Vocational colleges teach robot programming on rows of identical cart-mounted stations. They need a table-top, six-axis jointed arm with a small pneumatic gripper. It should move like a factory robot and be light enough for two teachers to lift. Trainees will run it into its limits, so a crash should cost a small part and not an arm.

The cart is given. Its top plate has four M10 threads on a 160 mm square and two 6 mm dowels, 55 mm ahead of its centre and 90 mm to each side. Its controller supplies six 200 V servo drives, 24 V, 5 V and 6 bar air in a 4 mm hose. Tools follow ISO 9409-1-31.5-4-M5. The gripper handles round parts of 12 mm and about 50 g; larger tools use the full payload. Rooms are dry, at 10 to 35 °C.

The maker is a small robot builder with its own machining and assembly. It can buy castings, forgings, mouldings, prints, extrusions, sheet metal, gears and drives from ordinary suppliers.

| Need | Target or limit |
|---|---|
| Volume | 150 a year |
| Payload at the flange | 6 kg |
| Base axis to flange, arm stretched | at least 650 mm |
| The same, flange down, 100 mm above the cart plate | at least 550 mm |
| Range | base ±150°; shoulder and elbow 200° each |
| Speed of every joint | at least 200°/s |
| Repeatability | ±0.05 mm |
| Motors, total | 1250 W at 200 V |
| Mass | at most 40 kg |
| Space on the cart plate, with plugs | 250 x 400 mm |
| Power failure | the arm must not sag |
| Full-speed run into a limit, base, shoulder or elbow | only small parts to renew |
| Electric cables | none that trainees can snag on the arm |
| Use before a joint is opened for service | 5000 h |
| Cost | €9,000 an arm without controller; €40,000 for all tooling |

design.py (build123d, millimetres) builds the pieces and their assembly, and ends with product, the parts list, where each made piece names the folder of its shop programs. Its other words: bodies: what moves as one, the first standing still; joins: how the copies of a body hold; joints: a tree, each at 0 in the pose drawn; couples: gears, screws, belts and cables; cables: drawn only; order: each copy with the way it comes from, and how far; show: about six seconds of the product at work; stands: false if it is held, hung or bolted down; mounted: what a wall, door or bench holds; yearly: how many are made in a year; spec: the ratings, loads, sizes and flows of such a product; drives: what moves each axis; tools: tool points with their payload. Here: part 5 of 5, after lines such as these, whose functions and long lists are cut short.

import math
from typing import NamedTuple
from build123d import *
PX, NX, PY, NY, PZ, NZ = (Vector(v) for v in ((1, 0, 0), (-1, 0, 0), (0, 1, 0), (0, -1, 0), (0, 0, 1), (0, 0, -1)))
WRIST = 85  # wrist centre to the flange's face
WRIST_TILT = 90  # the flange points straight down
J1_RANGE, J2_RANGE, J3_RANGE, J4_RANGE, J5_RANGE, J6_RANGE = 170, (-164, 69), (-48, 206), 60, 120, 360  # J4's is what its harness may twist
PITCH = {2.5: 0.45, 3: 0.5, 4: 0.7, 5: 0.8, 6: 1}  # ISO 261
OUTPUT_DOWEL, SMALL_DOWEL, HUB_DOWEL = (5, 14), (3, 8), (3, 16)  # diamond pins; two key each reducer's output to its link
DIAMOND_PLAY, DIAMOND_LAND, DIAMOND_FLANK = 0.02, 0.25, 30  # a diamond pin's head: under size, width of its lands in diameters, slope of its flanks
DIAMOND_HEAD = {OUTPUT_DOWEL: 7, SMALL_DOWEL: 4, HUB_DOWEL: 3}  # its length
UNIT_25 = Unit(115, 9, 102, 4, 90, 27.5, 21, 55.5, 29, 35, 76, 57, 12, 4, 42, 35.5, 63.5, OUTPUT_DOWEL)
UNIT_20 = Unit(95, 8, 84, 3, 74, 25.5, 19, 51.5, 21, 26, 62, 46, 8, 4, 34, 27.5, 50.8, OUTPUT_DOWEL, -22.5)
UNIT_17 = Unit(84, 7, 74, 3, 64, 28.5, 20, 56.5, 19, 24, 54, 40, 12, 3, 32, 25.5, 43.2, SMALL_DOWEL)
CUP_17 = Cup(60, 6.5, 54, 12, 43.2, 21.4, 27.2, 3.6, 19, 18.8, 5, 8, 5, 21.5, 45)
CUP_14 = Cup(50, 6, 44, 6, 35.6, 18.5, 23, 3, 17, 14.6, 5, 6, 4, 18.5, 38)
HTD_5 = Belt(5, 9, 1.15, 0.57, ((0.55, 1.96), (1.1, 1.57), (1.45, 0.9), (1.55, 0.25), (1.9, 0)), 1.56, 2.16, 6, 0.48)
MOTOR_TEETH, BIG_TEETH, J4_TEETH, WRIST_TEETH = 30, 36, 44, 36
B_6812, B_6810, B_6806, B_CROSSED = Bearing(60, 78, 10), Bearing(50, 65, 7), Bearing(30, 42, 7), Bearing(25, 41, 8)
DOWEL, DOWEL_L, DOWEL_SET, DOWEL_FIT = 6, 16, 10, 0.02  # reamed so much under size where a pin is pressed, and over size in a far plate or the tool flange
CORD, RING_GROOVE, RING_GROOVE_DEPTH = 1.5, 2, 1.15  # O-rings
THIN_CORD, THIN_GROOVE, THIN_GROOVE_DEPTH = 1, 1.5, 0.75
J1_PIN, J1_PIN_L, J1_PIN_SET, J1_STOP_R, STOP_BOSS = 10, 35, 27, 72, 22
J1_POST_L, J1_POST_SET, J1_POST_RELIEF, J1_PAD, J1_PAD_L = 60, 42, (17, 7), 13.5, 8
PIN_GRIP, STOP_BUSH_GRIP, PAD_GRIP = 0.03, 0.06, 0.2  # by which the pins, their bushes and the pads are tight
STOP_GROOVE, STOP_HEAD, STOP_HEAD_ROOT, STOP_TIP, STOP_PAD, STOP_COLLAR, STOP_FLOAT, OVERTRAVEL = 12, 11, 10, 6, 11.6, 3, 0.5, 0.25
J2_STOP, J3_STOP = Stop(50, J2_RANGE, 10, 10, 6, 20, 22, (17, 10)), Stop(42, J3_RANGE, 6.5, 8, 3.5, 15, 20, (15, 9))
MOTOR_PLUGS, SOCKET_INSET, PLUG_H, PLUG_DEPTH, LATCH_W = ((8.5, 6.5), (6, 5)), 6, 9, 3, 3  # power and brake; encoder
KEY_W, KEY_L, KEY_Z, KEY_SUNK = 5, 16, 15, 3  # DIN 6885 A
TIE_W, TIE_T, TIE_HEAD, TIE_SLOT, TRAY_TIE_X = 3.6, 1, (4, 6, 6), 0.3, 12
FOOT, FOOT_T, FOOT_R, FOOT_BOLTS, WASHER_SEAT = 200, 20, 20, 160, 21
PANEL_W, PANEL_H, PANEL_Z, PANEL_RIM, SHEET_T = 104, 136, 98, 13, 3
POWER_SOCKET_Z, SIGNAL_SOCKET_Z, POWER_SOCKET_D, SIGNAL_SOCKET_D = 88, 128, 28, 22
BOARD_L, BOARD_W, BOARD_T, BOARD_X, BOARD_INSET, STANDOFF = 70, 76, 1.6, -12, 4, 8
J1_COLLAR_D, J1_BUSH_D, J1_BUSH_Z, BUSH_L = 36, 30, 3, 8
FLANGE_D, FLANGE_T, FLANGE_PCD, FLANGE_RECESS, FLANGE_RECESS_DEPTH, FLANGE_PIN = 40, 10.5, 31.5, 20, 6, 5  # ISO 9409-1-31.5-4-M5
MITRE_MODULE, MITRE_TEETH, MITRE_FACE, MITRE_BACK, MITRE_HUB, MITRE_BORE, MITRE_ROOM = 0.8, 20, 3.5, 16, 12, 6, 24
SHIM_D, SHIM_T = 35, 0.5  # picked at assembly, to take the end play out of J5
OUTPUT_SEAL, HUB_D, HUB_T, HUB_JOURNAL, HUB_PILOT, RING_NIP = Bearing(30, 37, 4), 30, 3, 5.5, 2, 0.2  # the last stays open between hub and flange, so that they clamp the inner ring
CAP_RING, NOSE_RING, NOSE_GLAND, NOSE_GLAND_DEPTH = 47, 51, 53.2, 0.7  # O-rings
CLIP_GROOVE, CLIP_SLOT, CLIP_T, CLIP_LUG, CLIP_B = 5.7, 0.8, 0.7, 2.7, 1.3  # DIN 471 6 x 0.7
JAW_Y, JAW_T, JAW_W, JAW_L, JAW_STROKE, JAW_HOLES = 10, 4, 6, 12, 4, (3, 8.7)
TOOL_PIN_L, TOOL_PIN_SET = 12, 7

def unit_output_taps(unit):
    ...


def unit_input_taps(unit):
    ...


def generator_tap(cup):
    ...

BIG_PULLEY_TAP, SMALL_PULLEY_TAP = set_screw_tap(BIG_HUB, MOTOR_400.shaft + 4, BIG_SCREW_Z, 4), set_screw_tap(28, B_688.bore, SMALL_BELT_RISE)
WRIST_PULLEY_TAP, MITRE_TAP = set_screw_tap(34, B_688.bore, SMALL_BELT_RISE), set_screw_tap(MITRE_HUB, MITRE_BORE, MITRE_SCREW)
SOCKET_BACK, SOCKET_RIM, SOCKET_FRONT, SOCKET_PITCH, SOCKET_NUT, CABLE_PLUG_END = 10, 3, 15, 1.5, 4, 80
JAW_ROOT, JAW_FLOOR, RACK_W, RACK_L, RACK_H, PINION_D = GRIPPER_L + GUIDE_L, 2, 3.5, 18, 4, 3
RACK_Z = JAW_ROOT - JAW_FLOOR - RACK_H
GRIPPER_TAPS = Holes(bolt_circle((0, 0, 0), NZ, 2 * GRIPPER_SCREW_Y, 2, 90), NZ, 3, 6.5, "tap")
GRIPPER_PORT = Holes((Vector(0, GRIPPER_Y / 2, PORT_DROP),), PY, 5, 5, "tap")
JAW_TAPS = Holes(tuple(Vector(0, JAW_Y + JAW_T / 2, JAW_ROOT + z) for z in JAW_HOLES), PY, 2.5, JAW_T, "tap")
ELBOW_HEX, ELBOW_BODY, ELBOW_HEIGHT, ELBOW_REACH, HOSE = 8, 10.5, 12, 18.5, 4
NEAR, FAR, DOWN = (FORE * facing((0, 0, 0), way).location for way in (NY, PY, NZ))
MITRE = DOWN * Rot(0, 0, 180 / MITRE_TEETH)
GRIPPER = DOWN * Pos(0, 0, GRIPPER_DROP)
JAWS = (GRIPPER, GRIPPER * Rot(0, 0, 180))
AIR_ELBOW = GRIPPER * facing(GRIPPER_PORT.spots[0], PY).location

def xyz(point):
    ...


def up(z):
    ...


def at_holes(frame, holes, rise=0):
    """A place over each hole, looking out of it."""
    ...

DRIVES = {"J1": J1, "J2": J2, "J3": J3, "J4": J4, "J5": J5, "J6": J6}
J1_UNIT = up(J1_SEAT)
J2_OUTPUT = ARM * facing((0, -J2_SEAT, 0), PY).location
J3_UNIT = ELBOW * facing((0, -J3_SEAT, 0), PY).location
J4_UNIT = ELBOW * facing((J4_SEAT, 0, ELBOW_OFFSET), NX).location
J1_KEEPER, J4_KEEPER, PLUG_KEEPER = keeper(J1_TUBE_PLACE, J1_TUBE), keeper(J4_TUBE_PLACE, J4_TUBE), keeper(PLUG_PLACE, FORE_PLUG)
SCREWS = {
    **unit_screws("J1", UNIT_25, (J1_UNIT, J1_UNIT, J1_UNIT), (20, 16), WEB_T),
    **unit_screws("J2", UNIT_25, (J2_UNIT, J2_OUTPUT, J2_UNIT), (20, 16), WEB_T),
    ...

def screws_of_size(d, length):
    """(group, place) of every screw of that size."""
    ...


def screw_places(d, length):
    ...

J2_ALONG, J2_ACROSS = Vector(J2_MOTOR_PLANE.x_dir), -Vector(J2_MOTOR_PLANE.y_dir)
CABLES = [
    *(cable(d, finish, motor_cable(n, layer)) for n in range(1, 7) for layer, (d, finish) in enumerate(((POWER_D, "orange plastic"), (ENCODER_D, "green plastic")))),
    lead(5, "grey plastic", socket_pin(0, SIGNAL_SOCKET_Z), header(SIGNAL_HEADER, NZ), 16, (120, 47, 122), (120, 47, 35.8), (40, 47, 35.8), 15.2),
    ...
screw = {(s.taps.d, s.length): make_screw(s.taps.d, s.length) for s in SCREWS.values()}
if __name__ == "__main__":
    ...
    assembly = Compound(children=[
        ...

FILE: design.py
        *[place * screw[5, 20] for place in screw_places(5, 20)],  # Screw M5x20
        *[place * screw[6, 12] for place in screw_places(6, 12)],  # Screw M6x12
    ])


# ================================================================ Product
def copies(piece, *numbers):
    return [f"{piece}-{n}" for n in numbers]


def one(*pieces):
    return [f"{piece}-1" for piece in pieces]


def screws(*groups):
    """The copies in these groups of screws."""
    names = []
    for group in groups:
        d, length = SCREWS[group].taps.d, SCREWS[group].length
        names += [f"Screw M{d}x{length}-{n + 1}" for n, (name, _) in enumerate(screws_of_size(d, length)) if name == group]
    return names


def made(name, material, finish):
    return {name: {"folder": name.lower().replace(" ", "_"), "material": material, "finish": finish}}


def thread(male, d, pitch, start, end):
    return {"male": male, "d": d, "pitch": pitch, "from": xyz(start), "to": xyz(end)}


def bought(name, material, finish, grams, *taps, threads=(), **more):
    threads = [*threads, *(thread(False, t.d, PITCH[t.d], p, p - t.out * t.depth) for t in taps for p in t.spots)]
    return {"bought": name, "material": material, "finish": finish, "grams": grams, **({"threads": threads} if threads else {}), **more}


def reducer_pieces(size, unit, rating, grams):
    name = f"hollow-shaft strain wave reducer with piloted output, size {size}, {rating}, {unit.bore} mm through"
    return {f"Reducer {size} housing": bought(name, "alloy steel", "grey steel", grams[0]), f"Reducer {size} output": bought(name, "bearing steel", "bright steel", grams[1], unit_output_taps(unit)),
            f"Reducer {size} input": bought(name, "alloy steel", "bright steel", grams[2], unit_input_taps(unit))}


def cup_pieces(joint, cup, rating, grams):
    name = f"cup-type strain wave reducer set with inward hub, size {rating}"
    return {f"{joint} circular spline": bought(name, "cast iron", "grey steel", grams[0]), f"{joint} flexspline": bought(name, "alloy steel", "bright steel", grams[1]),
            f"{joint} wave generator": bought(name, "bearing steel", "bright steel", grams[2], generator_tap(cup))}


def motor_pieces(joint, rating, grams):
    motor = DRIVES[joint].motor
    name = f"AC servo motor {motor.frame} mm, 200 V {rating}, 6000 rpm in short spells, 17-bit absolute encoder"
    pieces = {f"{joint} stator": bought(name, "electrical steel", "black paint", grams[0]), f"{joint} rotor": bought(name, "steel", "bright steel", grams[1]),
              f"{joint} encoder": bought(name, "pbt", "black plastic", grams[2])}
    return {**pieces, f"{joint} brake": bought(name, "steel", "grey steel", grams[3])} if motor.brake_l else pieces


def thin_bearing_pieces(code, bearing, grams):
    name = f"thin section bearing {bearing.bore} x {bearing.od} x {bearing.width}, radial, sealed, clearance C4"
    return {f"Bearing {code} {part}": bought(name, "bearing steel", "ground steel", g) for part, g in zip(("outer ring", "inner ring", "balls"), grams)}


def hardened_pin(d, length, grams):
    return bought(f"hardened dowel pin {d} m6 x {length}, steel, ISO 8734", "hardened steel, 60 HRC", "ground steel", grams)


def diamond_pin(d, length, grams):
    head = DIAMOND_HEAD[d, length]
    return bought(f"diamond locating pin, shank {d} m6 x {length - head}, head {d - DIAMOND_PLAY:g} x {head}, hardened", "hardened steel, 60 HRC", "ground steel", grams)


def buffer(pin, od, length, grams):
    return bought(f"polyurethane buffer sleeve {pin - PAD_GRIP} x {od} x {length}", "TPU", "black rubber", grams)


def connector_pieces(kind, d, rating, grams):
    name, nut = f"circular connector M{d}, panel socket, keyed, {rating}", (0, 0, SOCKET_NUT)
    male = [thread(True, d, SOCKET_PITCH, (0, 0, 0), (0, 0, -SOCKET_BACK)), thread(True, d, SOCKET_PITCH, (0, 0, SOCKET_RIM), (0, 0, SOCKET_FRONT))]
    return {f"{kind} socket": bought(name, "zinc", "black paint", grams[0], threads=male), f"{kind} socket nut": bought(f"panel nut M{d} x {SOCKET_PITCH}", "brass", "nickel", grams[1], threads=[thread(False, d, SOCKET_PITCH, (0, 0, 0), nut)]),
            f"{kind} plug": bought(f"circular cable plug M{d}, keyed, {rating}", "zinc", "black paint", grams[2], threads=[thread(False, d, SOCKET_PITCH, (0, 0, SOCKET_RIM + 2), (0, 0, SOCKET_FRONT))])}


MADE = (
    ("aluminium A356", "white paint", ("Base", "Turret", "Upper arm", "Elbow housing", "Forearm")),  # heat treated to T6 before they are machined
    ("aluminium 6061-T6", "white paint", ("Turret plate", "Arm plate", "Tilt housing", "Wrist nose", "Bearing cap")),
    ("PA12", "white paint", ("Turret cover near", "Turret cover far", "Turret lid", "Arm cover near", "Arm cover far", "Elbow cover", "Forearm cover")),
    ("PA12", "white plastic", ("J2 drum", "J2 tray", "J3 drum", "J3 tray")),
    ("mild steel S235", "zinc steel", ("J1 motor plate", "Big motor plate", "J4 motor plate", "Wrist motor plate", "Floor plate", "Harness bracket", "Elbow bracket")),
    ("mild steel S235", "white paint", ("Panel",)),
    ("aluminium 6061-T6", "aluminium", ("Pulley 25", "Pulley 20", "Pulley 17", "Input cap", "Trunnion", "Tool adapter", "Gripper plate", "Finger")),
    ("steel C45", "bright steel", ("J5 shaft", "J5 clamp ring", "Cross shaft", "J6 shaft", "J6 clamp ring", "Output hub")),
    ("alloy steel 42CrMo4", "bright steel", ("J1 stop post", "Stop pin", "Stop bush", "J3 stop pin", "J3 stop bush")),  # the bar comes quenched and tempered
    ("rubber NBR", "black rubber", ("Cap gasket",)),
    ("steel C45", "zinc steel", ("Spline carrier",)),
    ("steel C45", "blackened steel", ("Tool flange",)),
    ("acetal (POM)", "white plastic", ("J1 tube", "J4 tube", "Forearm plug")),
    ("FR4", "green plastic", ("Encoder board",)),
)
GRIPPER_NAME = "rack and pinion gripper, parallel jaws, single-acting air cylinder, bore 12, 6 bar"
PIECES = {
    **{name: entry for material, finish, names in MADE for piece in names for name, entry in made(piece, material, finish).items()},
    **reducer_pieces(25, UNIT_25, "high torque, 100 to 1, 87 N m", (1428, 420, 200)),
    **reducer_pieces(20, UNIT_20, "100 to 1, 40 N m", (938, 276, 120)),
    **reducer_pieces(17, UNIT_17, "80 to 1, 22 N m", (680, 200, 120)),
    # The hollow units come greased and sealed. The cup sets and mitre gears come dry, and take strain wave grease (NLGI 2) as they go in: 12 g at J5 and 8 g at J6, in the cup, its teeth and
    # the generator's bearing, at J6 also on the crossed rollers and both seals' lips; 3 g round the mitre gears. It is changed every 6000 hours
    **cup_pieces("J5", CUP_17, "17, 80 to 1, 22 N m", (75, 30, 45)),
    **cup_pieces("J6", CUP_14, "14, 50 to 1, 5.4 N m", (45, 18, 27)),
    **motor_pieces("J1", "400 W, 1.27 N m", (850, 270, 80)),
    **motor_pieces("J2", "400 W, 1.27 N m, 24 V brake", (850, 290, 80, 450)),
    **motor_pieces("J3", "200 W, 0.64 N m, 24 V brake", (560, 200, 80, 450)),
    **motor_pieces("J4", "100 W, 0.32 N m, 24 V brake", (300, 85, 40, 200)),
    **motor_pieces("J5", "100 W, 0.32 N m, 24 V brake", (300, 85, 40, 200)),
    **motor_pieces("J6", "50 W, 0.16 N m, 0.56 peak, 24 V brake", (210, 60, 40, 200)),
    **{f"{name} belt": bought(f"timing belt round-tooth {d.belt.pitch} mm, {d.belt.width} wide, endless, {d.length} long, {d.length // d.belt.pitch} teeth", "rubber", "black rubber",
                              round(d.length * d.belt.pitch * d.belt.width / 1450), flexible=True) for name, d in DRIVES.items()},
    "Motor plug": bought("latching crimp plug, keyed, 2 x 3 pins, 2.5 mm pitch, 250 V, 6.5 A", "PA6", "black plastic", 1),
    "Encoder plug": bought("latching crimp plug, keyed, 2 x 3 pins, 1.5 mm pitch, 50 V, 1 A", "PA6", "black plastic", 0.5),
    "Key": bought(f"parallel key DIN6885 A {KEY_W} x {KEY_W} x {KEY_L}, steel C45", "steel", "bright steel", 3),
    "Big motor pulley": bought("timing pulley HTD 5M, 30 teeth, 9 mm belt, bore 14, keyway", "aluminium 6061", "aluminium", 61, BIG_PULLEY_TAP),
    "Small pulley": bought("timing pulley HTD 3M, 30 teeth, 6 mm belt, bore 8", "aluminium 6061", "aluminium", 14, SMALL_PULLEY_TAP),
    "Wrist pulley": bought(f"timing pulley HTD 3M, {WRIST_TEETH} teeth, one flange, 6 mm belt, bore 8", "aluminium 6061", "aluminium", 19, WRIST_PULLEY_TAP),
    "Mitre gear": bought(f"mitre gear, module {MITRE_MODULE}, {MITRE_TEETH} teeth, bore {MITRE_BORE}, hardened", "alloy steel", "blackened steel", 7, MITRE_TAP),
    **thin_bearing_pieces(6812, B_6812, (48, 42, 14)),
    **thin_bearing_pieces(6810, B_6810, (24, 21, 7)),
    **thin_bearing_pieces(6806, B_6806, (12, 10, 3)),
    **{f"Bearing {code} {ring} ring": {"bought": f"BEARING {code}"} for code in (688, 684, 626) for ring in ("outer", "inner")},  # sealed on both sides
    **{f"Crossed roller {ring} ring": bought("crossed roller bearing 25 x 41 x 8, split outer ring, 3.83 kN", "bearing steel", "ground steel", grams) for ring, grams in (("outer", 29), ("inner", 21))},
    "Shaft seal": bought("rotary shaft seal 8 x 22 x 7, type A, FKM", "rubber", "black rubber", 5),
    "Cap O-ring": {"bought": f"ORING {CAP_RING}x{THIN_CORD}"},
    "Output seal": bought(f"rotary shaft seal {OUTPUT_SEAL.bore} x {OUTPUT_SEAL.od} x {OUTPUT_SEAL.width}, single lip without spring, NBR", "rubber", "black rubber", 2),
    "Nose O-ring": {"bought": f"ORING {NOSE_RING}x{THIN_CORD}"},
    **{f"{name} O-ring": {"bought": f"ORING {ring[0]}x{CORD}"} for name, ring in (("J1 tube", J1_KEEPER), ("J4 tube", J4_KEEPER), ("Plug", PLUG_KEEPER))},
    "Shim": bought(f"shim ring {B_6806.bore} x {SHIM_D} x {SHIM_T}", "steel", "bright steel", 1),
    "Circlip": bought(f"shaft circlip DIN 471 {CUP_14.shaft} x {CLIP_T}, groove {CLIP_GROOVE} x {CLIP_SLOT}", "spring steel", "blackened spring steel", 0.143, flexible=True),
    "J1 stop pin": hardened_pin(J1_PIN, J1_PIN_L, 21.5),
    "J1 stop pad": buffer(J1_PIN, J1_PAD, J1_PAD_L, 0.6),
    "Stop pad": buffer(STOP_TIP, STOP_PAD, J2_STOP.pad_l, 0.33),
    "J3 stop pad": buffer(STOP_TIP, STOP_PAD, J3_STOP.pad_l, 0.24),
    "Dowel": {"bought": f"ISO2338 {DOWEL}x{DOWEL_L}"},
    "Output dowel": diamond_pin(*OUTPUT_DOWEL, 1.8),
    "Small dowel": diamond_pin(*SMALL_DOWEL, 0.37),
    "Hub dowel": diamond_pin(*HUB_DOWEL, 0.83),
    "Tool pin": {"bought": f"ISO2338 {FLANGE_PIN}x{TOOL_PIN_L}"},
    "Standoff": {"bought": f"STANDOFF M3x{STANDOFF}"},
    **connector_pieces("Power", POWER_SOCKET_D, "32 pins, 600 V, 7.5 A", (55, 12, 110)),
    **connector_pieces("Signal", SIGNAL_SOCKET_D, "19 pins, 60 V, 3 A", (35, 8, 70)),
    "Battery holder": bought("battery holder 1 x AA with leads and plug", "ABS", "black plastic", 9),
    "Backup cell": bought("lithium thionyl chloride primary cell ER14505, size AA, 3.6 V", "steel", "green plastic", 18),
    "Earth stud": {"bought": "STUD M4x12"},
    "Earth terminal": bought("bare crimp cable lug, 4.3 mm eye, 1.5 mm2", "copper", "tin", 1),
    "Earth nut": {"bought": "ISO4032 M4"},
    "Grommet": bought(f"split rubber grommet for a flat bundle 26 x 10, {SHEET_T} mm panel", "rubber", "black rubber", 2),
    "Elbow grommet": bought(f"split rubber grommet for a flat bundle 16 x 10, {SHEET_T} mm panel", "rubber", "black rubber", 2),
    "J1 cable bush": bought(f"split rubber bush for ten cables, {J1_BUSH_D} mm hole", "rubber", "black rubber", 5),
    "Cable bush": bought("split rubber bush for four 5 mm cables, 14 mm hole", "rubber", "black rubber", 1),
    **{f"{joint} cable tie": bought(f"cable tie {TIE_W} x 140, 130 N", "PA6", "black plastic", 0.4, flexible=True) for joint in ("J2", "J3")},
    "Hose clip": bought("self-adhesive latching clip for 4 mm hose", "PA6", "white plastic", 0.3),
    "Gripper body": bought(GRIPPER_NAME, "aluminium 6061", "aluminium", 45, GRIPPER_TAPS, GRIPPER_PORT),
    "Gripper jaw": bought(GRIPPER_NAME, "stainless steel", "bright steel", 5, JAW_TAPS),
    "Gripper pinion": bought(GRIPPER_NAME, "stainless steel", "bright steel", 0.3),
    "Air elbow": bought("push-in elbow M5, 4 mm tube, 10 bar", "pbt", "black plastic", 5, threads=[thread(True, 5, PITCH[5], (0, 0, 0), (0, 0, -4))]),
    # Screws are class 12.9; all of them, and the set screws, go in with medium thread locker, but for the two earth fastenings
    **{f"Set screw {size}": {"bought": f"ISO4026 {size}"} for size in ("M3x4", "M3x6", "M4x6")},
    **{f"Screw M{s.taps.d}x{s.length}": {"bought": f"ISO4762 M{s.taps.d}x{s.length}"} for s in SCREWS.values()},
}

# Which copies belong to which drive
REDUCER = {"J1": "Reducer 25 {}-1", "J2": "Reducer 25 {}-2", "J3": "Reducer 20 {}-1", "J4": "Reducer 17 {}-1"}
PLATE = dict(zip(DRIVES, ("J1 motor plate-1", "Big motor plate-1", "Big motor plate-2", "J4 motor plate-1", "Wrist motor plate-1", "Wrist motor plate-2")))
MOTOR_PULLEY = dict(zip(DRIVES, copies("Big motor pulley", 1, 2, 3) + copies("Small pulley", 1, 2, 3)))
PULLEY_SCREW = dict(zip(DRIVES, copies("Set screw M4x6", 1, 2, 3) + copies("Set screw M3x6", 1, 2, 3)))
DRIVEN_PULLEY = dict(zip(DRIVES, ("Pulley 25-1", "Pulley 25-2", "Pulley 20-1", "Pulley 17-1", "Wrist pulley-1", "Wrist pulley-2")))
KEYS = {name: [f"Key-{name[1]}"] if d.belt is HTD_5 else [] for name, d in DRIVES.items()}
RATIO = dict(zip(DRIVES, (100, 100, 100, 80, 80, 50)))
OUTPUT_PINS = dict(zip(DRIVES, (*(copies("Output dowel", n, n + 1) for n in (1, 3, 5)), *(copies("Small dowel", n, n + 1) for n in (1, 3)), copies("Hub dowel", 1, 2))))


def motor_case(joint):
    return one(f"{joint} stator", f"{joint} encoder", *([f"{joint} brake"] if DRIVES[joint].motor.brake_l else []))


def motor_plugs(joint):
    return [f"{kind} plug-{joint[1]}" for kind in ("Motor", "Encoder")]


def standing(joint):
    """What a drive has on the link that carries it."""
    reducer = [REDUCER[joint].format("housing"), *screws(f"{joint} flange")] if joint in REDUCER else []
    return [*motor_case(joint), *motor_plugs(joint), PLATE[joint], f"{joint} belt-1", *screws(f"{joint} motor", f"{joint} plate"), *reducer]


def driven(joint):
    return [REDUCER[joint].format("output"), *OUTPUT_PINS[joint], *screws(f"{joint} output")]


def bearing(code, n=1):
    return [f"Bearing {code} {part}-{n}" for part in ("outer ring", "inner ring", "balls")[:3 if code > 999 else 2]]


BODIES = {
    "base": one("Base"),
    "turret": [*one("Turret", "Turret plate", "Turret cover near", "Turret cover far", "Turret lid", "J1 tube", "J1 tube O-ring", "J1 cable bush", "Bearing 6812 inner ring", "Stop bush", "Stop pin", "Stop pad", "J1 stop pin", "Dowel"),
               *driven("J1"), *standing("J2"), *one("J2 tray", "J2 cable tie"), *screws("turret plate", "J2 tray", "turret cover near", "turret cover far", "turret lid")],
    "upper arm": [*one("Upper arm", "Arm plate", "Arm cover near", "Arm cover far", "Bearing 6812 outer ring", "Bearing 6812 balls", "Bearing 6810 inner ring", "J3 stop bush", "J3 stop pin", "J3 stop pad"), "Dowel-2",
                  *driven("J2"), *standing("J3"), *one("J2 drum", "J3 tray", "J3 cable tie"), "J2 cable tie-2", *screws("arm plate", "J2 drum", "J3 tray", "arm cover near", "arm cover far")],
    "elbow": [*one("Elbow housing", "Elbow cover", "Bearing 6810 outer ring", "Bearing 6810 balls", "Elbow bracket", "Elbow grommet", "J3 drum"), "J3 cable tie-2", *driven("J3"), *standing("J4"), *screws("elbow bracket", "J3 drum", "elbow cover")],
    "forearm": [*one("Forearm", "J4 tube", "J4 tube O-ring", "Cable bush", "Forearm plug", "Plug O-ring", "Spline carrier", "J5 circular spline", "Input cap", "Cap O-ring", "Trunnion", "Shim", "Bearing 6806 inner ring"),
                *copies("Forearm cover", 1, 2), "Bearing 6810 inner ring-2", *copies("Bearing 688 outer ring", 1, 2, 3), *driven("J4"), *standing("J5"), *standing("J6"), "Hose clip-1", *screws("carrier", "J5 cap", "trunnion", "forearm cover near", "forearm cover far")],
    "wrist": [*one("Tilt housing", "J5 flexspline", "J5 clamp ring", "Bearing 684 outer ring", "Bearing 6806 outer ring", "Bearing 6806 balls", "Bearing 626 outer ring", "Shaft seal", "J6 circular spline", "Wrist nose", "Bearing cap",
                   "Nose O-ring", "Cap gasket", "Output seal", "Crossed roller outer ring"), "Bearing 6810 outer ring-2", "Bearing 6810 balls-2", *OUTPUT_PINS["J5"], *screws("J5 cup", "J5 cup by the gears", "nose", "bearing cap")],
    "flange": [*one("Tool flange", "Crossed roller inner ring", "Output hub", "J6 flexspline", "J6 clamp ring", "Tool pin", "Tool adapter", "Gripper plate", "Gripper body", "Air elbow"), "Bearing 684 outer ring-2",
               *OUTPUT_PINS["J6"], *screws("J6 cup", "tool flange", "adapter", "gripper plate", "gripper")],
    "near jaw": ["Gripper jaw-1", "Finger-1", *screws("near finger")],
    "far jaw": ["Gripper jaw-2", "Finger-2", *screws("far finger")],
    "pinion": one("Gripper pinion"),
    **{f"{joint} motor": [f"{joint} rotor-1", MOTOR_PULLEY[joint], PULLEY_SCREW[joint], *KEYS[joint]] for joint in DRIVES},
    **{f"{joint} input": [name.format("input"), DRIVEN_PULLEY[joint], *screws(f"{joint} pulley")] for joint, name in REDUCER.items()},
    "J5 input": [*one("J5 shaft", "J5 wave generator", "Bearing 688 inner ring", "Bearing 684 inner ring"), DRIVEN_PULLEY["J5"], *copies("Set screw M3x6", 4, 6)],
    "cross shaft": [*one("Cross shaft", "Mitre gear", "Set screw M3x4"), *copies("Bearing 688 inner ring", 2, 3), DRIVEN_PULLEY["J6"], "Set screw M3x6-5"],
    "J6 input": [*one("J6 shaft", "J6 wave generator", "Circlip", "Bearing 626 inner ring"), "Mitre gear-2", "Bearing 684 inner ring-2", *copies("Set screw M3x4", 2, 3)],
}
# Each ball bearing is pressed into its housing. Journals slide into the inner rings, so that no fitting force passes through the balls; only the J6 shaft's first bearing is pushed on at the bench
PRESSED = (
    ("Base-1", "J1 stop post-1"), ("J1 stop post-1", "J1 stop pad-1"), ("Turret-1", "J1 stop pin-1", "Dowel-1", "J1 tube-1"), ("J1 tube-1", "J1 cable bush-1"), ("Turret plate-1", "Stop bush-1"),
    ("Upper arm-1", "Dowel-2", "Bearing 6812 outer ring-1"), ("Arm plate-1", "J3 stop bush-1"), ("Elbow housing-1", "Bearing 6810 outer ring-1"),
    *(one(f"{stop} {seat}", f"{stop} {piece}") for stop in ("Stop", "J3 stop") for seat, piece in (("bush", "pin"), ("pin", "pad"))),
    *((link, *OUTPUT_PINS[joint]) for joint, link in zip(DRIVES, one("Turret", "Upper arm", "Elbow housing", "Forearm", "Tilt housing", "Output hub"))),
    ("Bearing cap-1", "Output seal-1"), *((f"J{n} rotor-1", f"Key-{n}") for n in (1, 2, 3)),
    ("Forearm-1", "J4 tube-1", "Forearm plug-1"), ("J4 tube-1", "Cable bush-1"), ("Input cap-1", "Bearing 688 outer ring-1"),
    ("Trunnion-1", "Bearing 688 outer ring-2", "Bearing 688 outer ring-3"), ("Tilt housing-1", "Bearing 6810 outer ring-2", "Bearing 6806 outer ring-1", "Bearing 626 outer ring-1", "Shaft seal-1"),
    ("J5 clamp ring-1", "Bearing 684 outer ring-1"), ("J6 clamp ring-1", "Bearing 684 outer ring-2"), ("J6 shaft-1", "Bearing 626 inner ring-1"), ("Tool adapter-1", "Tool pin-1"),
    ("Floor plate-1", *copies("Standoff", 1, 2, 3, 4)), ("Panel-1", "Earth stud-1"),
)
TIED = [[f"{joint} cable tie-{n}", f"{joint} {piece}-1"] for joint in ("J3", "J2") for n, piece in ((2, "drum"), (1, "tray"))]


def axis_of(place):
    return Plane(place).z_dir


def hinge(name, on, moves, place, span=None):
    return {"name": name, "type": "hinge", "on": on, "moves": moves, "at": xyz(place.position), "axis": xyz(axis_of(place)), **({"range": list(span)} if span else {})}


LINKS = ("base", "turret", "upper arm", "elbow", "forearm", "wrist", "flange")
AXES = dict(zip(DRIVES, (J1_UNIT, J2_OUTPUT, J3_UNIT, J4_UNIT, FAR, DOWN)))
RANGES = dict(zip(DRIVES, ((-J1_RANGE, J1_RANGE), J2_RANGE, J3_RANGE, (-J4_RANGE, J4_RANGE), (WRIST_TILT - J5_RANGE, WRIST_TILT + J5_RANGE), (-J6_RANGE, J6_RANGE))))
RATINGS = dict(zip(DRIVES, ((87, 204, 260), (87, 204, 240), (40, 82, 300), (22, 43, 300), (18, 35, 300), (5.4, 18, 480))))  # N m rated and peak, degrees a second
JOINTS = [
    *(hinge(joint, LINKS[n], LINKS[n + 1], AXES[joint], RANGES[joint]) for n, joint in enumerate(DRIVES)),
    *(hinge(f"{joint} input", LINKS[n], f"{joint} input", AXES[joint]) for n, joint in enumerate(DRIVES)),
    *(hinge(f"{joint} motor", d.link, f"{joint} motor", d.face) for joint, d in DRIVES.items()),
    hinge("cross shaft", "wrist", "cross shaft", FAR),
    hinge("pinion", "flange", "pinion", GRIPPER * up(RACK_Z)),
    *({"name": name, "type": "slide", "on": "flange", "moves": body, "at": xyz((place * Pos(0, JAW_Y, JAW_ROOT)).position), "axis": xyz(-Plane(place).y_dir), "range": [0, JAW_STROKE]}
      for name, body, place in zip(("grip", "far jaw"), ("near jaw", "far jaw"), JAWS)),
]
GEARS = {**{joint: [name.format("input"), name.format("output")] for joint, name in REDUCER.items()}, **{joint: one(f"{joint} wave generator", f"{joint} flexspline") for joint in ("J5", "J6")}}
COUPLES = [
    *({"follows": f"{joint} input", "drive": joint, "ratio": -RATIO[joint], "between": GEARS[joint], "unit": True} for joint in DRIVES),
    {"follows": "cross shaft", "drive": "J6 input", "ratio": -1, "between": copies("Mitre gear", 1, 2)},
    # The J6 belt passes J5, so its motor turns by the cross shaft's angle and J5's together; a couple has one driver
    *({"follows": f"{joint} motor", "drive": "cross shaft" if joint == "J6" else f"{joint} input", "between": [MOTOR_PULLEY[joint], DRIVEN_PULLEY[joint]], "belt": f"{joint} belt-1"} for joint in DRIVES),
    {"follows": "pinion", "drive": "grip", "ratio": -math.degrees(2 / PINION_D), "between": one("Gripper pinion", "Gripper jaw"), "unit": True},
    {"follows": "far jaw", "drive": "pinion", "ratio": -math.radians(PINION_D / 2), "between": ["Gripper jaw-2", "Gripper pinion-1"], "unit": True},
]


# ---- Order of assembly
def put(names, way=None, travel=0):
    return {"put": [names] if isinstance(names, str) else list(names), **({"from": xyz(way), "travel": travel} if travel else {})}


def put_by(name, *moves):
    """moves: from its place outward."""
    return {"put": [name], "path": [xyz(move) for move in moves]}


def screw_in(group, travel=40):
    s = SCREWS[group]
    return put(screws(group), axis_of(at_holes(s.frame, s.taps)[0]), travel)


def group(name, steps, way, travel):
    """Built aside, then put in as one."""
    return [{"group": name, "steps": steps}, put(f"@{name}", way, travel)]


def wind(joint):
    """With the plate slid toward it, the endless belt is hung on the motor's flanged pulley and pushed sideways onto the plain driven one, then tensioned"""
    return {"put": [f"{joint} belt-1"], "in_place": "wound"}


def fit_kept(name, ring, way, travel):
    """An acetal piece goes in with its O-ring on it."""
    return group(name, [put(f"{name}-1"), {"put": one(f"{ring} O-ring"), "in_place": "opened"}], way, travel)


def fit_reducer(joint, travel):
    out = axis_of(AXES[joint])
    steps = [put([REDUCER[joint].format(part) for part in ("housing", "output", "input")]), put(DRIVEN_PULLEY[joint], -out, 20), screw_in(f"{joint} pulley")]
    return [*group(f"{joint} reducer", steps, out, travel), screw_in(f"{joint} flange", travel)]

def fit_motor(joint, from_shaft_side, travel):
    face, rotor = Plane(DRIVES[joint].case), Plane(DRIVES[joint].rotor)
    steps = [put([*motor_case(joint), f"{joint} rotor-1"]), put(PLATE[joint], face.z_dir, 30), screw_in(f"{joint} motor", 130), *(put(key, rotor.x_dir, 50) for key in KEYS[joint]),
             put(MOTOR_PULLEY[joint], face.z_dir, 30), put(PULLEY_SCREW[joint], rotor.x_dir, 50)]
    return [*group(f"{joint} drive", steps, face.z_dir if from_shaft_side else -face.z_dir, travel), wind(joint), screw_in(f"{joint} plate", travel)]


def plug_in(joint, *way_out):
    """The harness's two plugs are snapped into a motor that is already in the arm."""
    return [put_by(plug, axis_of(place) * (PLUG_DEPTH + 0.5), *way_out) for plug, place in zip(motor_plugs(joint), DRIVES[joint].plugs)]


def fit_link(name, joint, way, travel, *more):
    """A link goes onto its reducer with its dowels in it."""
    steps = [put(f"{name}-1"), put(OUTPUT_PINS[joint], -way, 30), *more]
    return group(name.lower(), steps, way, travel)


def fit_far_plate(name, n, stop):
    steps = [put(f"{stop} bush-1"), put(f"{stop} pin-1", NY, 40), put(f"{stop} pad-1", NY, 20)]
    return [put(f"Dowel-{n}", PY, 70), *group(name.lower(), [put(f"{name}-1"), *group(stop.lower(), steps, PY, 40)], PY, 70), screw_in(name.lower(), 60)]


def fit_cover(copy, screw_group):
    return [put(copy, screw_in(screw_group)["from"], 150), screw_in(screw_group, 150)]


TURNED_X = Plane(MITRE).x_dir
J6_INPUT_STEPS = [put("J6 shaft-1"), put(bearing(626), PZ, 25), put("Mitre gear-2", PZ, 20), put("Set screw M3x4-2", TURNED_X, 15)]
# J6's cup is meshed in its spline on the bench, in full view; the generator then enters the cup's open mouth
J6_GEAR_STEPS = [put("Output hub-1"), put(OUTPUT_PINS["J6"], PZ, 20), put("J6 flexspline-1", PZ, 20), put("J6 clamp ring-1", PZ, 40), put(bearing(684, 2), PZ, 30), screw_in("J6 cup"),
                 put("J6 circular spline-1", PZ, 20), put("Wrist nose-1", NZ, 40), put("Nose O-ring-1", PZ, 20)]
J6_CAP_STEPS = [put("Bearing cap-1"), put("Output seal-1", NZ, 20), put(one("Crossed roller outer ring", "Crossed roller inner ring"), PZ, 20)]
WRIST_STEPS = [put("Tilt housing-1"), put(OUTPUT_PINS["J5"], NY, 30), put(bearing(6810, 2), NY, 20), put(bearing(6806), PY, 20), *group("J6 input shaft", J6_INPUT_STEPS, NZ, 40), put("Shaft seal-1", NZ, 40),
               put("J6 wave generator-1", NZ, 30), put("Set screw M3x4-3", TURNED_X, 40), put("Circlip-1", NZ, 30), *group("J6 gear", J6_GEAR_STEPS, NZ, 40), screw_in("nose"),
               put("Cap gasket-1", NZ, 20), *group("bearing cap", J6_CAP_STEPS, NZ, 20), screw_in("bearing cap"), put("Tool flange-1", NZ, 20), screw_in("tool flange")]
J5_INPUT_STEPS = [put("J5 shaft-1"), put("J5 wave generator-1", NY, 35), put("Set screw M3x6-6", PX, 25)]
J5_CAP_STEPS = [put("Input cap-1"), put(bearing(688), PY, 20), put("Cap O-ring-1", PY, 20)]
CROSS_STEPS = [put("Trunnion-1"), put(bearing(688, 2), NY, 20), put(bearing(688, 3), PY, 20), put("Cross shaft-1", NY, 50), put("Mitre gear-1", NY, 20), put("Set screw M3x4-1", PX, 30), put("Shim-1", NY, 30)]
PANEL_STEPS = [put("Panel-1"), put("Earth stud-1", PX, 20), put(one("Power socket", "Signal socket"), PX, 20), put(one("Power socket nut", "Signal socket nut"), NX, 20), put("Earth terminal-1", NX, 20),
               put("Earth nut-1", NX, 20), put("Battery holder-1", NX, 20), screw_in("holder"), put("Backup cell-1", NX, 25)]
FLOOR_STEPS = [put("Floor plate-1"), put(copies("Standoff", 1, 2, 3, 4), NZ, 20), put("Encoder board-1", PZ, 20), screw_in("board")]
GRIPPER_STEPS = [put([*one("Gripper body", "Gripper pinion"), *copies("Gripper jaw", 1, 2)]), put("Finger-1", NY, 20), screw_in("near finger"), put("Finger-2", PY, 20), screw_in("far finger"), put("Air elbow-1", NY, 20),
                 put("Gripper plate-1", PZ, 20), screw_in("gripper")]
# The made-up harness is drawn in from the base to the forearm, power plugs first, while its tubes, drums and brackets are bare and the J2, J3, J5 and J6 motors are still out.
# Then, from the wrist back, its split grips close on it and its coils are laid into their open trays and tied at the marks on each layer
HARNESS_STEPS = [put("Cable bush-1", NX, 220), put("Elbow grommet-1", PX, 60), *({"put": [tie], "in_place": "tied"} for tie, _ in TIED), put("J1 cable bush-1", PZ, 300), put("Grommet-1", NZ, 130)]
ORDER = [
    put("Base-1"), put("J1 stop post-1", PZ, 70), put("J1 stop pad-1", PZ, 20), *fit_reducer("J1", 80), *fit_motor("J1", False, 160),
    *fit_link("Turret", "J1", PZ, 30, put("J1 stop pin-1", NZ, 40)), screw_in("J1 output", 230), *fit_kept("J1 tube", "J1 tube", PZ, 300),
    *fit_reducer("J2", 200), *fit_link("Upper arm", "J2", PY, 180), screw_in("J2 output", 140), put(bearing(6812), PY, 70), put("J2 drum-1", PY, 80), screw_in("J2 drum", 120),
    *fit_far_plate("Turret plate", 1, "Stop"), put("J2 tray-1", PY, 40), screw_in("J2 tray"),
    *fit_reducer("J3", 200), *fit_link("Elbow housing", "J3", PY, 160), screw_in("J3 output", 140), put(bearing(6810), PY, 70), *fit_far_plate("Arm plate", 2, "J3 stop"),
    *fit_reducer("J4", 80), *fit_motor("J4", False, 260), *fit_link("Forearm", "J4", NX, 30), screw_in("J4 output", 230), *fit_kept("J4 tube", "J4 tube", NX, 300),
    put("Harness bracket-1", NZ, 130), screw_in("bracket", 130), put("Elbow bracket-1", PX, 100), screw_in("elbow bracket", 60),
    put("J3 drum-1", PY, 60), screw_in("J3 drum", 70), put("J3 tray-1", PY, 40), screw_in("J3 tray"),
    *HARNESS_STEPS, *plug_in("J1", NZ * 80), *plug_in("J4", PX * 60), *fit_kept("Forearm plug", "Plug", NX, 100),
    *fit_motor("J2", True, 170), *plug_in("J2", NY * 2, J2_ACROSS * 20, NY * 20, PZ * 200), *fit_motor("J3", True, 160), *plug_in("J3", PY * 100),
    *group("wrist", WRIST_STEPS, NX, 90), put("Spline carrier-1", NY, 90), screw_in("carrier", 80), put("J5 flexspline-1", NY, 90), put("J5 clamp ring-1", NY, 90), put(bearing(684), NY, 90), screw_in("J5 cup", 100),
    screw_in("J5 cup by the gears", 100), put("J5 circular spline-1", NY, 70), *group("J5 input shaft", J5_INPUT_STEPS, NY, 90), *group("J5 cap", J5_CAP_STEPS, NY, 70), screw_in("J5 cap", 80), put(DRIVEN_PULLEY["J5"], NY, 60), put("Set screw M3x6-4", PX, 30),
    *group("cross shaft", CROSS_STEPS, PY, 100), screw_in("trunnion", 70), put(DRIVEN_PULLEY["J6"], PY, 60), put("Set screw M3x6-5", PX, 30),
    *fit_motor("J5", True, 160), *plug_in("J5", PY * 60), *fit_motor("J6", True, 160), *plug_in("J6", NY * 70),
    *group("panel", PANEL_STEPS, PX, 40), screw_in("panel"), *group("floor", FLOOR_STEPS, NZ, 30), screw_in("floor plate"), put("Earth terminal-2", PX, 20), screw_in("base earth"), put(one("Power plug", "Signal plug"), PX, 30),
    *(step for name in ("Turret cover near", "Turret cover far", "Turret lid", "Arm cover near", "Arm cover far", "Elbow cover") for step in fit_cover(f"{name}-1", name.lower())),
    *fit_cover("Forearm cover-1", "forearm cover near"), *fit_cover("Forearm cover-2", "forearm cover far"),
    *group("adapter", [put("Tool adapter-1"), put("Tool pin-1", PZ, 20)], NZ, 30), screw_in("adapter"), *group("gripper", GRIPPER_STEPS, NZ, 30), screw_in("gripper plate", 80), put("Hose clip-1", NY, 50),
]


def reach(j1, j2, j3, j6=0, seconds=1.2):
    """A move that keeps the gripper pointing down."""
    return {"move": {"J1": j1, "J2": j2, "J3": j3, "J4": 0, "J5": -j2 - j3, "J6": j6}, "seconds": seconds}


product = {
    "name": "Six-axis training arm",
    "yearly": 150,
    "pieces": PIECES,
    "bodies": BODIES,
    "joins": [[piece, seat, "press"] for seat, *pieces in PRESSED for piece in pieces] + [["Backup cell-1", "Battery holder-1", "snap"]]
    + [[plug, f"{joint} encoder-1", "snap"] for joint in DRIVES for plug in motor_plugs(joint)] + [["Hose clip-1", "Forearm cover-1", "glue"]] + [[*pair, "tie"] for pair in TIED],
    "joints": JOINTS,
    "couples": COUPLES,
    "drives": [*({"joint": joint, "by": one(f"{joint} stator", f"{joint} rotor"), "rated": rated, "peak": peak, "speed": speed, "brake": joint != "J1", **({"with": "J5"} if joint == "J6" else {})}
                 for joint, (rated, peak, speed) in RATINGS.items()),
               {"joint": "grip", "by": one("Gripper body", "Gripper jaw"), "rated": 15, "peak": 18, "speed": 100}],
    # The payload is the arm's own, at its flange. The small gripper holds about 0.4 kg by friction, and is meant for parts of some 50 g
    "tools": [{"on": "Tool flange-1", "at": xyz((DOWN * up(WRIST)).position), "payload_kg": 6}],
    # Rails, all from the controller in the cart:
    #   200 V three-phase from six drives: J1 and J2 2.8 A (limited to 4.8), J3 1.6 A (2.2), J4 and J5 0.9 A (1.3), J6 0.6 A (1.4), which keeps each reducer
    #     within its peak torque when it passes 77 %; power socket, one screened power cable with AWG 22 cores to each motor
    #   emergency stop (category 1): the drives brake along the path, then the safety relay cuts them; without power, their dynamic brake relays short each motor, J1's too
    #   24 V 1.5 A from the brake outputs, cut with the drives: the brakes of J2 to J6; two more cores in each power cable
    #   5 V 0.9 A with six RS-485 pairs: signal socket, encoder board, one screened encoder cable to each motor
    #   3.6 V 0.1 mA from the backup cell, through the board's diode: the encoders' turn counters; two more cores in each encoder cable
    #   earth: power socket to the panel's stud, a core in each power cable to the motor's frame, and a lead from the cart to the base's own screw; the paint is masked under each
    #   screens: the power cables' end on the power socket's shell; the encoder cables' on pin 4 of their headers, which the board takes to a standoff and so to the base
    #   air, 6 bar, from a valve on the cart: the blue hose to the gripper
    "cables": CABLES,
    "order": ORDER,
    "show": [reach(40, -45, 5), {"move": {"grip": JAW_STROKE}, "seconds": 0.3}, reach(0, -5, 5, 90, 0.9),
             {"move": {"J3": 40, "J4": 60, "J5": 60, "J6": -180}, "seconds": 1}, reach(-60, -15, 5, 0, 1.1), reach(-60, -50, 10, 90, 0.6), {"move": {"grip": 0}, "seconds": 0.3}, reach(0, 0, 0, 0, 1)],
    "stands": False,
    "mounted": one("Base"),
    "spec": {"grams": 35200, "volts": 200, "watts": 1250, "mates": [["Tool flange-1", f"PCD {FLANGE_PCD}"], ["Base-1", f"holes {FOOT_BOLTS}"]],
             "flows": [{"of": "air", "bar": 6, "in": xyz((AIR_ELBOW * Pos(ELBOW_REACH - 1, 0, ELBOW_HEIGHT)).position), "out": xyz((AIR_ELBOW * up(-4.5)).position), "bore": 2}]},
}
